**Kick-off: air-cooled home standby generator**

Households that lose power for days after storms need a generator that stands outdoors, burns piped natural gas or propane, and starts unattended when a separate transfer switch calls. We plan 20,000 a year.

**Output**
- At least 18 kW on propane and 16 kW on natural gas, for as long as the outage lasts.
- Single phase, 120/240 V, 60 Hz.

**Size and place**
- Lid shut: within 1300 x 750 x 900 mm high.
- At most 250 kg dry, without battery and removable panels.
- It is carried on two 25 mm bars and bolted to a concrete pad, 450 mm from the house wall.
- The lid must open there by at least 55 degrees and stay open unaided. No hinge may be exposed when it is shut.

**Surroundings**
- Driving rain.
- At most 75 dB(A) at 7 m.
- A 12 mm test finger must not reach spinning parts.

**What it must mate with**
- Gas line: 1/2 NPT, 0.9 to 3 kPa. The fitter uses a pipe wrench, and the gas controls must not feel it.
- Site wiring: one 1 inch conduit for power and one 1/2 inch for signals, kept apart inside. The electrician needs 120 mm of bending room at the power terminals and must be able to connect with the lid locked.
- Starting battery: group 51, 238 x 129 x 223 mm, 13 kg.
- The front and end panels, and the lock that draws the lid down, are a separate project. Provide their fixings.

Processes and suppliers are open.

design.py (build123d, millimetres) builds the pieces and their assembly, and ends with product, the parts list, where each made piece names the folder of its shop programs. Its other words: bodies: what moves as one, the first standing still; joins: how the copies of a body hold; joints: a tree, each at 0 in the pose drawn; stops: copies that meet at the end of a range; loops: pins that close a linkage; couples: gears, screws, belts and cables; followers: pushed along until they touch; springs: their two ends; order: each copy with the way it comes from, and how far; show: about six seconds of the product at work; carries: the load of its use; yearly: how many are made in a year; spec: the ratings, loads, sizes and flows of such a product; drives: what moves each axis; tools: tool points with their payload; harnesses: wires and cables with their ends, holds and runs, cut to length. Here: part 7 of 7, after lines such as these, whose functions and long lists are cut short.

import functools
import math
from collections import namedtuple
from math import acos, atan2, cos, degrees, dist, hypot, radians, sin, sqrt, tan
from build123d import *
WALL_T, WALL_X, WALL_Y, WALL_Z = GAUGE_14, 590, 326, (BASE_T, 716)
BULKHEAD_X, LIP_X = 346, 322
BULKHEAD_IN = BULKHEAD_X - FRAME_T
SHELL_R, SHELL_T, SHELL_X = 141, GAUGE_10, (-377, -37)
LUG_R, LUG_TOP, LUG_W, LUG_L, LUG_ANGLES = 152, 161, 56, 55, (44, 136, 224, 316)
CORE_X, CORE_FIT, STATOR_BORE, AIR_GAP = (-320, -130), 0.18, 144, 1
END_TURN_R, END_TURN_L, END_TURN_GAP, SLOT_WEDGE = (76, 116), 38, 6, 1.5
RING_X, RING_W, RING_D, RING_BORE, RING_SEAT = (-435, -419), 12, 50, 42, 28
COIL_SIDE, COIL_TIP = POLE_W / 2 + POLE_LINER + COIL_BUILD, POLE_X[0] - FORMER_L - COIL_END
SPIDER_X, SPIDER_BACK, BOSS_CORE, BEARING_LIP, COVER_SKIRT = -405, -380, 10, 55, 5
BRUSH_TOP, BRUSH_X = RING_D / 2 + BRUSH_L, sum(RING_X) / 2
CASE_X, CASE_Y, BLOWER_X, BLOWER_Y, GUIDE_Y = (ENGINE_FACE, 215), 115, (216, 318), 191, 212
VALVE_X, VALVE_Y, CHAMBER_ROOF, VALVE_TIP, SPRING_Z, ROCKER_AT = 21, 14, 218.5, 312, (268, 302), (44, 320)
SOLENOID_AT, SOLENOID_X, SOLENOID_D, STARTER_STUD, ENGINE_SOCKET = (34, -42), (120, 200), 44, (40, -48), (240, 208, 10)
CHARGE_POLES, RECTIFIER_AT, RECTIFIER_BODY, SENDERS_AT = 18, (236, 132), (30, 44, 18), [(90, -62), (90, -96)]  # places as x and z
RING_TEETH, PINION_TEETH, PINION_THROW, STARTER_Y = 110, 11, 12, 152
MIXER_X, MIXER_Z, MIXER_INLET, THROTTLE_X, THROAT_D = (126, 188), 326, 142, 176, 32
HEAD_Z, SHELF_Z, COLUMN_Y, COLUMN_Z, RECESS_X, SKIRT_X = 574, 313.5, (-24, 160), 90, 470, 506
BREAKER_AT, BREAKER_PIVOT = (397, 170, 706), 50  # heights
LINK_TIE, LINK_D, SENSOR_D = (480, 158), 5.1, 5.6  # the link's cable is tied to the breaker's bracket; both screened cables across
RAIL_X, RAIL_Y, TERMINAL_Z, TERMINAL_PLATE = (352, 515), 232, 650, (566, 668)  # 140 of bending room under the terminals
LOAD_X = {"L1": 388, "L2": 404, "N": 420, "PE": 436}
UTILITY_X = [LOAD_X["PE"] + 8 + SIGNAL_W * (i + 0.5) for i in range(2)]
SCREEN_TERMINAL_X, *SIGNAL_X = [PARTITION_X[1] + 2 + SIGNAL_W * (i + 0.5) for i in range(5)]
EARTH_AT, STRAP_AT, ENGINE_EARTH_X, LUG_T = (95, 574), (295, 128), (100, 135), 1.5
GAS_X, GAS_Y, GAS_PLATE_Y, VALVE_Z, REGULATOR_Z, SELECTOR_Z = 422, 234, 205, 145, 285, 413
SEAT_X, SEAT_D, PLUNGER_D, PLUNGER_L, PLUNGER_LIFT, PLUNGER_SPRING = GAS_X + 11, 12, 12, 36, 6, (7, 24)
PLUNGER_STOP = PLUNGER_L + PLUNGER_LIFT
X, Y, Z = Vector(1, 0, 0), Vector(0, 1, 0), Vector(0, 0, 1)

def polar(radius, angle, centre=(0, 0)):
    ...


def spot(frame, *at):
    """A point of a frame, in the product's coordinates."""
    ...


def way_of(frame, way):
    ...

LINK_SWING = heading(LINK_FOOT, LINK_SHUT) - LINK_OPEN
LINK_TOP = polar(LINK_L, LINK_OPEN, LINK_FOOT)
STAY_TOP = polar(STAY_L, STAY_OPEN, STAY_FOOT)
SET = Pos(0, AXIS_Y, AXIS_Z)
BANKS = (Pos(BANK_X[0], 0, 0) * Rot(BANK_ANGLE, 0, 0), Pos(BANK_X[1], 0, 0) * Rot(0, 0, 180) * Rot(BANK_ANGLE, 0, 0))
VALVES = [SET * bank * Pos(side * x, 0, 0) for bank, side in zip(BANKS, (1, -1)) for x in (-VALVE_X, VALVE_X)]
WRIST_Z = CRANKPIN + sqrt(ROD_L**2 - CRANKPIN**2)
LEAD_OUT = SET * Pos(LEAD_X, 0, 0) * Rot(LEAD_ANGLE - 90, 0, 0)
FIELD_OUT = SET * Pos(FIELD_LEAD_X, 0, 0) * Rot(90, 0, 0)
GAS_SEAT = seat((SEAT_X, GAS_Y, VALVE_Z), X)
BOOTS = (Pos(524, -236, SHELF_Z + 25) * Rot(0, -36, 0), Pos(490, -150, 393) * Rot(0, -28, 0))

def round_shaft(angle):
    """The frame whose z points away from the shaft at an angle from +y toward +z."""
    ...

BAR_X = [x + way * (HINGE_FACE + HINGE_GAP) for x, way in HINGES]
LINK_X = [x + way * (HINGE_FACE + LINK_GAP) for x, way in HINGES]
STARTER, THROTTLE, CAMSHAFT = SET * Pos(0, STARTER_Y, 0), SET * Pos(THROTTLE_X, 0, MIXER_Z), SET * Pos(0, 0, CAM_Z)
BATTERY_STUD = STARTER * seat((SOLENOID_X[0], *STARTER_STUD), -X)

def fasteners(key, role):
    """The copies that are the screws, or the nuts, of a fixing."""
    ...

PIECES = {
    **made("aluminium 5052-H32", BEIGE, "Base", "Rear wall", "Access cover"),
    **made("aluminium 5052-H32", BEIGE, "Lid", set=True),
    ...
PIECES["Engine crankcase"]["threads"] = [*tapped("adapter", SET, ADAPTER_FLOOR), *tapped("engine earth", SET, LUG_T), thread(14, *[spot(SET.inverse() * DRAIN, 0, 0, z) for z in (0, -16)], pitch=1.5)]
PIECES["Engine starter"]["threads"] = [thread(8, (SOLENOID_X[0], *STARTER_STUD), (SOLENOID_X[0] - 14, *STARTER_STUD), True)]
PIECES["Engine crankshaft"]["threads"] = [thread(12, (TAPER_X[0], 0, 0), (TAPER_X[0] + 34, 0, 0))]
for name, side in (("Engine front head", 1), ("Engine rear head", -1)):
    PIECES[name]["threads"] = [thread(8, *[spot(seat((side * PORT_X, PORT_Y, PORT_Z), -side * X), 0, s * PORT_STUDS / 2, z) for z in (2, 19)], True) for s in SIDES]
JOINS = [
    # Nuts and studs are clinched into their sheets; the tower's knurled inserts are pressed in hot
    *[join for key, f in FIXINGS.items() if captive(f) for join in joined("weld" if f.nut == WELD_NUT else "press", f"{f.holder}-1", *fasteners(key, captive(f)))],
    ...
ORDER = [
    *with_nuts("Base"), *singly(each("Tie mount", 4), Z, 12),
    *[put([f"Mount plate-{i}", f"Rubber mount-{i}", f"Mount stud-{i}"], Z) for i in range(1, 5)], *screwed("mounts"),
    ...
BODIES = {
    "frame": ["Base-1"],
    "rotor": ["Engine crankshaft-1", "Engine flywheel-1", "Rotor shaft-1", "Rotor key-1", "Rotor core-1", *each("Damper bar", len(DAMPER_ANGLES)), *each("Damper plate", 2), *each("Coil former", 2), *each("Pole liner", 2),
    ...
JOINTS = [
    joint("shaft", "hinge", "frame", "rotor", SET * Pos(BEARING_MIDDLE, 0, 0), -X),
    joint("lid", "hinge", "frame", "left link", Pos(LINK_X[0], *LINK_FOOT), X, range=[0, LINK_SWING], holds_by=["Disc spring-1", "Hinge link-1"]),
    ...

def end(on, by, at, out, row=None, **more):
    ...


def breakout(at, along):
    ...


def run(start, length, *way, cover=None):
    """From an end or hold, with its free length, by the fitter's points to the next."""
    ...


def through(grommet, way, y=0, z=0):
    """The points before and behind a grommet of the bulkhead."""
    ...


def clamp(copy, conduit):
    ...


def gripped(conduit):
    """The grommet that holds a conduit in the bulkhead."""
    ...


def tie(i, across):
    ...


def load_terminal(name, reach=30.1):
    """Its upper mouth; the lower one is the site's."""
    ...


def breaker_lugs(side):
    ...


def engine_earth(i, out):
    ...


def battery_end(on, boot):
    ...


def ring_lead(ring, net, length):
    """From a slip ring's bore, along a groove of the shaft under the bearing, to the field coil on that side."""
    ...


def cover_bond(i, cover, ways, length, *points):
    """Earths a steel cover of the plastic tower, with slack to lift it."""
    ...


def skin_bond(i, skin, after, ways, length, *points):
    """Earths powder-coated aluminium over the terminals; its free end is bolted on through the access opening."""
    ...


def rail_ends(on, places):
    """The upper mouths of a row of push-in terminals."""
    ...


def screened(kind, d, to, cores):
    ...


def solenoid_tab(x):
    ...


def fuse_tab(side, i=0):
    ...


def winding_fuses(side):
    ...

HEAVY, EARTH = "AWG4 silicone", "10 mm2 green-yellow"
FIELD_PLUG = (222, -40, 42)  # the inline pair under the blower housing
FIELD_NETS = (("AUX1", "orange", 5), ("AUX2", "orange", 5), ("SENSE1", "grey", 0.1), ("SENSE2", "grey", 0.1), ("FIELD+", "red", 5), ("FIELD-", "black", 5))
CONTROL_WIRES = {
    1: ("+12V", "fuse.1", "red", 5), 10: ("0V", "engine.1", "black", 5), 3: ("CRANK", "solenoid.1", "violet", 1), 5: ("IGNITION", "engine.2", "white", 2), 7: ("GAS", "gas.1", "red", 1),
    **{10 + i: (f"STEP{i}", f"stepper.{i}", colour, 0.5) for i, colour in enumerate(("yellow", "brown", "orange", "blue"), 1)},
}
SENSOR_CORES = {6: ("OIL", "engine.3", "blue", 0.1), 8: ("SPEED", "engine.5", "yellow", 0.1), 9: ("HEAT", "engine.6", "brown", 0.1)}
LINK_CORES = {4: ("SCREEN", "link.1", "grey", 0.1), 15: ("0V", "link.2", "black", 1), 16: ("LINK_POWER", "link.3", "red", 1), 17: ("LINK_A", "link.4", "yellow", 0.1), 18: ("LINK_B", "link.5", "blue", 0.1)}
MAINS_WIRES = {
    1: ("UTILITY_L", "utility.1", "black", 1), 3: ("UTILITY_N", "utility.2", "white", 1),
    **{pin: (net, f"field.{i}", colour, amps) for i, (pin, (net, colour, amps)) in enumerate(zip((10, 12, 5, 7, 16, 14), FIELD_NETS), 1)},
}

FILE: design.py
# Supplies: the main winding gives 120/240 V, 83 A, through the breaker to the load terminals (Output, Load leads); the auxiliary winding
# gives 150 V, 5 A to the controller's regulator, which feeds the brushes (Field, Control); it and the sensing pair are fused in the
# alternator, at 6.3 A and 1 A (Winding leads). The 12 V battery gives the starter 150 A for seconds (Battery positive and negative) and the
# controller 5 A through its only fuse, 7.5 A (Fuse lead), with which it also flashes the field. While the engine runs its flywheel charger gives
# 14.2 V, 15 A through a 20 A fuse (Rectifier lead, Charge lead); at rest 120 V from the utility feeds the controller's fused charger.
# The controller drives the starter's relay, ignition, governor stepper and gas valve, and reads the ignition's speed pulse, the oil switch,
# the oil temperature, the output voltage and the transfer switch's link, all by the Control harness; sensors and link have screened cables.
# Earth lead, Earth strap and the four bonds join the earth terminal, the power unit, the tower's steel covers, the rear wall and its
# access cover to studs of their own in the bare galvanised bulkhead and the terminal bracket that is bolted to it.
HARNESSES = [
    {"name": "Output", "after": "Cable clamp-1",
     "ends": {"stator": end("Stator winding-1", "lead", spot(LEAD_OUT, 0, 0, END_TURN_R[1]), way_of(LEAD_OUT, Z), X, pitch=9), "breaker": breaker_lugs(-1), "neutral": load_terminal("N")},
     "holds": {"shell": {"by": "Lead grommet-1", **breakout(spot(LEAD_OUT, 0, 0, SHELL_R - 2.5), way_of(LEAD_OUT, Z))}, "cuff": breakout(spot(LEAD_OUT, 0, 0, SHELL_R + 14), way_of(LEAD_OUT, Z)),
               "bulkhead": gripped("power"), "clamp": clamp("Cable clamp-1", "power"), "head": breakout((372, 24, 600), Z)},
     "runs": [run("stator", 22, "shell", cover="sleeve"), run("shell", 17, "cuff", cover="sleeve"),
              run("cuff", 606, (-103, -78, 52), (-25, -168, 52), (47, -201, 62), (122, -220, 84), (200, -236, 140), (258, -212, 194), (296, -200, 223), "bulkhead", cover="conduit 20"),
              run("bulkhead", 450, (396, -182, 234), (428, -144, 239), (440, -60, 250), (425, 10, 320), (372, 20, 410), "clamp", cover="conduit 20"),
              run("clamp", 131, "head", cover="conduit 20"), run("head", 196, (385, 32, 680), (397, 75, 722), "breaker"), run("head", 352, (400, 36, 672), (424, 90, 720), (424, 225, 722), "neutral")],
     "wires": [["L1", "stator.1", "breaker.1", f"{HEAVY} black", 83], ["N", "stator.2", "neutral.1", f"{HEAVY} white", 83], ["L2", "stator.3", "breaker.2", f"{HEAVY} black", 83]]},
    *[{"name": f"Load lead {line}", "after": "@breaker",
       "ends": {"breaker": end("Breaker case-1", "screw", spot(Pos(*BREAKER_AT), x, 38, 16), Y), "terminal": load_terminal(line)},
       "runs": [run("breaker", length, (LOAD_X[line], RAIL_Y + 23, 713), "terminal")],
       "wires": [[f"{line} OUT", "breaker.1", "terminal.1", f"{HEAVY} black", 83]]} for line, x, length in (("L1", -9, 78), ("L2", 9, 78))],
    {"name": "Earth lead", "after": "@breaker",
     "ends": {"stud": end(*fasteners("earth", "screw"), "ring M6", (BULKHEAD_X, *EARTH_AT), Y, X), "terminal": load_terminal("PE", 22.1)},
     "runs": [run("stud", 278, (372, 155, 590), (425, 200, 660), (437, 218, 706), (437, 252, 712), "terminal")], "wires": [["PE", "stud.1", "terminal.1", EARTH]]},
    cover_bond(0, "Control panel", (-Y, -Y), 170, (353, 30, 672), (354, 14, 694), (353, 40, 722)),
    cover_bond(1, "Breaker cover", (Z, -Y), 310, (356, 200, 722), (366, 165, 716), (368, 86, 708), (368, 64, 714), (368, 57, 729), (367, 64, 744), (366, 86, 750), (360, 125, 745)),
    skin_bond(0, "Rear wall", "@rear wall", (-Z, Z), 146, (436, 244, 548), (452, 268, 552), (454, 298, 574), (442, 314, 586)),
    skin_bond(1, "Access cover", "@access cover", (-X, -X), 266, (358, 244, 578), (357, 259, 548), (357, 260, 510), (357, 282, 488), (357, 304, 510), (357, 305, 560), (368, 309, 586)),
    {"name": "Fuse lead", "after": "@breaker", "ends": {"solenoid": solenoid_tab(153), "fuse": fuse_tab(-1)},
     "runs": [run("solenoid", 156, (158, 256, 225), (204, 256, 290), "fuse", cover="sleeve")], "wires": [["+12V", "solenoid.1", "fuse.1", "AWG18 600 V red", 5]]},
    {"name": "Rectifier lead", "after": "@breaker",
     "ends": {"rectifier": end("Engine rectifier-1", "spade 6.3", spot(SET, RECTIFIER_AT[0], BLOWER_Y + RECTIFIER_BODY[2], RECTIFIER_AT[1] - 16), Y, X), "fuse": fuse_tab(1, 1)},
     "runs": [run("rectifier", 105, (248, 270, 333), "fuse", cover="sleeve")], "wires": [["CHARGE", "rectifier.1", "fuse.1", "AWG12 red", 15]]},
    {"name": "Charge lead", "after": "@breaker", "ends": {"fuse": fuse_tab(-1, 1), "solenoid": solenoid_tab(139)},
     "runs": [run("fuse", 240, (238, 286, 302), (198, 298, 272), (148, 280, 222), "solenoid", cover="sleeve")], "wires": [["+12V", "fuse.1", "solenoid.1", "AWG12 red", 15]]},
    {"name": "Earth strap", "after": "@tower",
     "ends": {"engine": engine_earth(0, -X), "bulkhead": end(*fasteners("strap", "screw"), "ring M6", (BULKHEAD_IN, *STRAP_AT), -Z, -X)},
     "runs": [run("engine", 417, (52, 172, 100), (62, 235, 88), (140, 280, 80), (310, 295, 80), "bulkhead")], "wires": [["PE", "engine.1", "bulkhead.1", EARTH]]},
    {"name": "Battery positive", "after": "Red boot-1",
     "ends": {"post": battery_end("Positive clamp-1", BOOTS[0]), "starter": end("Engine starter-1", "ring M8", spot(BATTERY_STUD, 0, 0, 0), -Z, -X)},
     "holds": {"tie": tie(0, 10.2)},
     "runs": [run("post", 817, (472, -234, 410), (450, -228, 443), (428, -220, 471), (404, -216, 492), (382, -213, 503), *through("battery", -1, -4, -5), (300, -224, 486), (276, -225, 450), (270, -225, 399), (284, -225, 325), (308, -226, 251),
                  (320, -224, 180), (320, -190, 112), (304, -120, 74), "tie"),
              run("tie", 453, (303, 0, 70), (312, 90, 76), (303, 165, 104), (250, 195, 135), (170, 202, 135), (124, 200, 152), "starter")],
     "wires": [["+12V", "post.1", "starter.1", "35 mm2 red", 5]]},  # steady; the starter's 150 A for three tries of 15 s warm it by 4 K
    {"name": "Battery negative", "after": "Black boot-1",
     "ends": {"post": battery_end("Negative clamp-1", BOOTS[1]), "engine": engine_earth(1, X)},
     "holds": {"tie": tie(1, 10.2)},
     "runs": [run("post", 700, (452, -157, 465), (430, -170, 490), (405, -185, 506), (382, -197, 513), *through("battery", -1, 5, 3), (310, -192, 485), (310, -182, 430), (320, -172, 330), (326, -168, 230), (327, -150, 130),
                  (327, -100, 82), "tie"), run("tie", 366, (327, 60, 74), (320, 130, 72), (280, 160, 84), (220, 158, 102), "engine")],
     "wires": [["0V", "post.1", "engine.1", "35 mm2 black", 5]]},  # steady; it also returns the starter's 150 A
    ring_lead(0, "FIELD-", 87), ring_lead(1, "FIELD+", 65),
    {"name": "Coil link", "after": "@slip rings",
     "ends": {f"coil {i}": end(f"Field coil-{i}", "solder", spot(SET, COIL_TIP, 21, s * 24), -X) for i, s in ((1, 1), (2, -1))},
     "runs": [run("coil 1", 55, spot(SET, COIL_TIP - 9, 24, 0), "coil 2")], "wires": [["FIELD LINK", "coil 1.1", "coil 2.1", "AWG18 PTFE white", 5]]},
    {"name": "Winding leads", "after": "@brush gear",
     "ends": {"winding": end("Stator winding-1", "lead", spot(SET, CORE_X[0] - END_TURN_GAP - END_TURN_L, *polar(sum(END_TURN_R) / 2, 238)), -X, Y), "fuses": winding_fuses(-1)},
     "runs": [run("winding", 100, spot(SET, -404, -58, -80), spot(SET, -415, -74, -62), "fuses", cover="sleeve")],
     "wires": [[f"{net} IN", f"winding.{i}", f"fuses.{i}", f"AWG18 PTFE {colour}", amps] for i, (net, colour, amps) in enumerate(FIELD_NETS[:4], 1)]},
    {"name": "Field", "after": "@brush gear",
     "ends": {"fuses": winding_fuses(1),
              "inner brush": end("Brush-2", "spade 2.8", spot(SET, RING_X[1], 0, BRUSH_TOP), Z), "outer brush": end("Brush-1", "spade 2.8", spot(SET, RING_X[0], 0, BRUSH_TOP), Z),
              "plug": {"by": "Deutsch 6", "at": list(FIELD_PLUG), "out": [0, -1, 0], "row": [1, 0, 0], "mates": "Control.field", "after": "Control clamp-1", "fitted_in_place": True}},
     "holds": {"tie": tie(2, 10.4), "mount": tie(3, 10.4), "shell": {"by": "Field grommet-1", **breakout(spot(FIELD_OUT, 0, 0, SHELL_R - 2), Y)},
               "spoke": breakout(spot(SET * round_shaft(LUG_ANGLES[1]), SPIDER_X + 2, -8, 112), X), "brushes": breakout(spot(SET, BRUSH_X, -35, 88), Y)},
     "runs": [run("plug", 413, (230, -125, 36), (228, -185, 38), (180, -210, 40), (110, -204, 34), (35, -182, 31), "tie", cover="conduit 7"),
              run("tie", 196, (-120, -128, 29), "mount", cover="conduit 7"),
              run("mount", 347, (-272, -138, 35), (-294, -166, 46), (-328, -194, 66), (-358, -200, 94), (-368, -196, 135), (-360, -188, 195), (-354, -168, 238), "shell", cover="conduit 7"),
              run("shell", 110, (-364, -116, 250), (-372, -104, 285), "spoke"), run("spoke", 46, "fuses"), run("spoke", 68, (-426, -68, 326), "brushes"),
              run("brushes", 48, "inner brush"), run("brushes", 48, "outer brush")],
     "wires": [[net, f"plug.{i}", to, f"AWG18 PTFE {colour}", amps]
               for i, ((net, colour, amps), to) in enumerate(zip(FIELD_NETS, ("fuses.1", "fuses.2", "fuses.3", "fuses.4", "inner brush.1", "outer brush.1")), 1)]},
    {"name": "Control", "after": "Control clamp-1",
     "ends": {"controller": {"board": "Controller board-1", "ref": "J1", "fitted_in_place": True}, "mains": {"board": "Controller board-1", "ref": "J2", "fitted_in_place": True},
              "utility": rail_ends("Signal terminal-1", UTILITY_X), "link": rail_ends("Signal terminal-4", [SCREEN_TERMINAL_X, *SIGNAL_X]),
              "field": {"by": "Deutsch 6", "at": list(FIELD_PLUG), "out": [0, 1, 0], "row": [1, 0, 0], "mates": "Field.plug"},
              "solenoid": solenoid_tab(167), "fuse": fuse_tab(1),
              "engine": end("Engine blower housing-1", "Deutsch 6", spot(SET, *ENGINE_SOCKET), Y, X, keyed="key B; the field plug has key A"),
              "stepper": end("Engine stepper-1", "JST XH 4", spot(THROTTLE, 0, 60, 0), Y, Z),
              "gas": end("Gas valve-1", "spade 6.3", (GAS_X + 54, GAS_Y + 21, VALVE_Z), Y, X, pitch=12)},
     "holds": {"head": breakout((418, -80, 628), (-0.1, -1, -0.3)), "bridge": {"tie": "Breaker bracket-1", **breakout((*LINK_TIE, BREAKER_AT[2] + LINK_D / 2), Y)}, "bulkhead": gripped("control"), "clamp": clamp("Control clamp-1", "control"),
               "sump": breakout((262, 70, 68), Y), "tie": tie(4, 4.4), "rear": breakout((255, 245, 130), Z)},
     "runs": [run("controller", 70, (418, -50, 651), "head", cover="ties"), run("mains", 103, (458, -32, 660), (432, -50, 640), "head", cover="ties"),
              run("mains", 396, (462, -4, 640), (448, 40, 604), (446, 100, 614), (448, 190, 668), (449, 214, 706), (449, 246, 714), "utility", cover="twisted"),
              run("controller", 274, (424, -14, 636), (446, 30, 636), (460, 64, 684), (466, 100, 716), "bridge"), run("bridge", 126, (479, 228, 724), "link"),
              run("head", 113, (397, -127, 611), "bulkhead", cover="conduit 16"),
              run("bulkhead", 638, (298, -159, 597), (272, -194, 542), (262, -238, 449), (262, -244, 257), (263, -248, 135), (266, -234, 88), "clamp", cover="conduit 16"),
              run("clamp", 256, "sump", cover="conduit 16"),
              run("sump", 184, (250, 112, 62), (222, 95, 48), (222, 20, 42), "field", cover="sleeve"), run("sump", 211, (262, 150, 66), (258, 225, 78), "rear", cover="conduit 13"),
              run("rear", 213, (262, 262, 200), (258, 270, 266), (238, 264, 292), "fuse", cover="sleeve"),
              run("rear", 157, (235, 262, 185), (182, 265, 203), "solenoid", cover="sleeve"), run("rear", 180, (250, 268, 172), (243, 298, 214), (240, 284, 245), "engine", cover="sleeve"),
              run("rear", 291, (272, 224, 225), (274, 209, 315), "tie", cover="sleeve"), run("tie", 304, (262, 207, 468), (286, 184, 510), (286, 150, 542), (258, 118, 568), (205, 104, 571), "stepper", cover="sleeve"),
              run("rear", 300, (280, 272, 174), *through("gas valve", 1), (410, 290, 182), (461, 300, 176), (476, 294, 149), "gas", cover="sleeve")],
     "wires": [[net, f"{plug}.{pin}", to, f"{'AWG22' if 'STEP' in net else 'AWG18'} 600 V {colour}", amps]
               for plug, wires in (("controller", CONTROL_WIRES), ("mains", MAINS_WIRES)) for pin, (net, to, colour, amps) in wires.items()]
              + [["0V", "gas.2", "engine.4", "AWG18 600 V black", 1]],
     "cables": [screened("3x0.5 600 V screened cable", SENSOR_D, "engine", SENSOR_CORES), screened("2x2x0.34 600 V screened cable", LINK_D, "link", LINK_CORES)]},
]

product = {
    "name": "Air-cooled home standby generator, 20 kW",
    "yearly": 20000,
    "pieces": PIECES,
    "bodies": BODIES,
    "joins": JOINS,
    "joints": JOINTS,
    "loops": [
        *[{"between": [bar, "lid"], "at": [x, *at], "axis": [1, 0, 0]} for bar, x, at in (("left stay", BAR_X[0], STAY_TOP), ("right stay", BAR_X[1], STAY_TOP), ("right link", LINK_X[1], LINK_TOP))],
        *[{"between": [f"rod {i}", f"piston {i}"], "at": spot(SET * bank, 0, 0, WRIST_Z), "axis": [1, 0, 0]} for i, bank in enumerate(BANKS, 1)],
    ],
    "stops": [{"joint": "lid", "at": 0, "between": ["Hinge link-1", "Stop pin-1"]}, {"joint": "lid", "at": LINK_SWING, "between": ["Cross seal-1", "Left frame-1"]}],
    # The starter's pinion turns the flywheel at 1 to 10 only while it is thrown in, so they are not coupled
    "couples": [{"follows": "camshaft", "drive": "shaft", "ratio": 0.5, "between": ["Engine camshaft-1", "Engine crankshaft-1"]}],
    "followers": [{"joint": f"{part} {i}", "between": [f"Engine {part}-{i}", pusher], "toward": -1}
                  for i in range(1, 5) for part, pusher in (("pushrod", "Engine camshaft-1"), ("rocker", f"Engine pushrod-{i}"), ("valve", f"Engine rocker-{i}"))],
    "springs": [{"copy": f"Engine valve spring-{i}", "from": ["frame", spot(valve, 0, VALVE_Y, SPRING_Z[0])], "to": [f"valve {i}", spot(valve, 0, VALVE_Y, SPRING_Z[1])]} for i, valve in enumerate(VALVES, 1)]
               + [{"copy": "Gas valve spring-1", "from": ["plunger", spot(GAS_SEAT, 0, 0, PLUNGER_STOP - PLUNGER_SPRING[1])], "to": ["frame", spot(GAS_SEAT, 0, 0, PLUNGER_STOP)]}],
    "drives": [
        {"joint": "shaft", "by": ["Engine crankcase-1", "Engine crankshaft-1"], "rated": 61, "peak": 70, "speed": 21600, "brake": False},  # 23 kW at 3600 rpm, by the gas on the pistons
        {"joint": "throttle", "by": ["Engine stepper-1", "Engine throttle-1"], "rated": 0.1, "peak": 0.15, "speed": 200, "brake": False},
        {"joint": "starter", "by": ["Engine starter-1", "Engine starter shaft-1"], "rated": 5, "peak": 10, "speed": 15000, "brake": False},
        {"joint": "pinion", "by": ["Engine starter shaft-1", "Engine starter pinion-1"], "rated": 60, "peak": 120, "speed": 200, "brake": False},  # thrown by the solenoid's lever
        {"joint": "gas valve", "by": ["Gas valve-1", "Gas plunger-1"], "rated": 8, "peak": 15, "speed": 200, "brake": False},
    ],
    "harnesses": HARNESSES,
    "tools": [{"on": "Tower-1", "at": [460, -150, SHELF_Z], "payload_kg": 13}],
    "carries": [{"on": ["Tower-1"], "newtons": 130}],
    "order": ORDER,
    "show": [
        {"move": {"pinion": PINION_THROW, "gas valve": PLUNGER_LIFT, "throttle": 20}, "seconds": 0.3},
        {"move": {"shaft": 72, "starter": 72 * RING_TEETH / PINION_TEETH}, "seconds": 0.6, "steady": True},
        {"move": {"pinion": 0}, "seconds": 0.2},
        {"move": {"shaft": 1440, "throttle": 55, "breaker": 36}, "seconds": 2, "steady": True},
        {"move": {"shaft": 2160, "lid": LINK_SWING}, "seconds": 1.6, "steady": True},
        {"move": {"shaft": 2880, "lid": 0}, "seconds": 1.6, "steady": True},
    ],
    "spec": {
        "grams": 220000,
        # The loss is the alternator's alone; the IP number is an estimate for the set with its panels on and its lid shut
        "volts": 240, "amps": 83, "watts": 20000, "hz": 60, "ka": 10, "watts_lost": 2500, "cooling": "forced air", "ip": 23,
        "loads": [{"joint": "shaft", "newton_metres": 61}],
        # With the selector turned, propane takes the same way
        "flows": [{"of": "natural gas", "bar": 0.03, "in": [GAS_X, WALL_Y, VALVE_Z], "out": spot(SET, MIXER_INLET, 0, MIXER_Z), "open": {"gas valve": PLUNGER_LIFT}, "shut": {"gas valve": 0}, "bore": 10}],
        "mates": [["Terminal rail-1", "DIN rail"], ["Load terminal-3", "DIN foot"], ["Gas inlet-1", "1/2 NPT"], ["Positive clamp-1", "post clamp +"], ["Negative clamp-1", "post clamp -"]],
    },
}
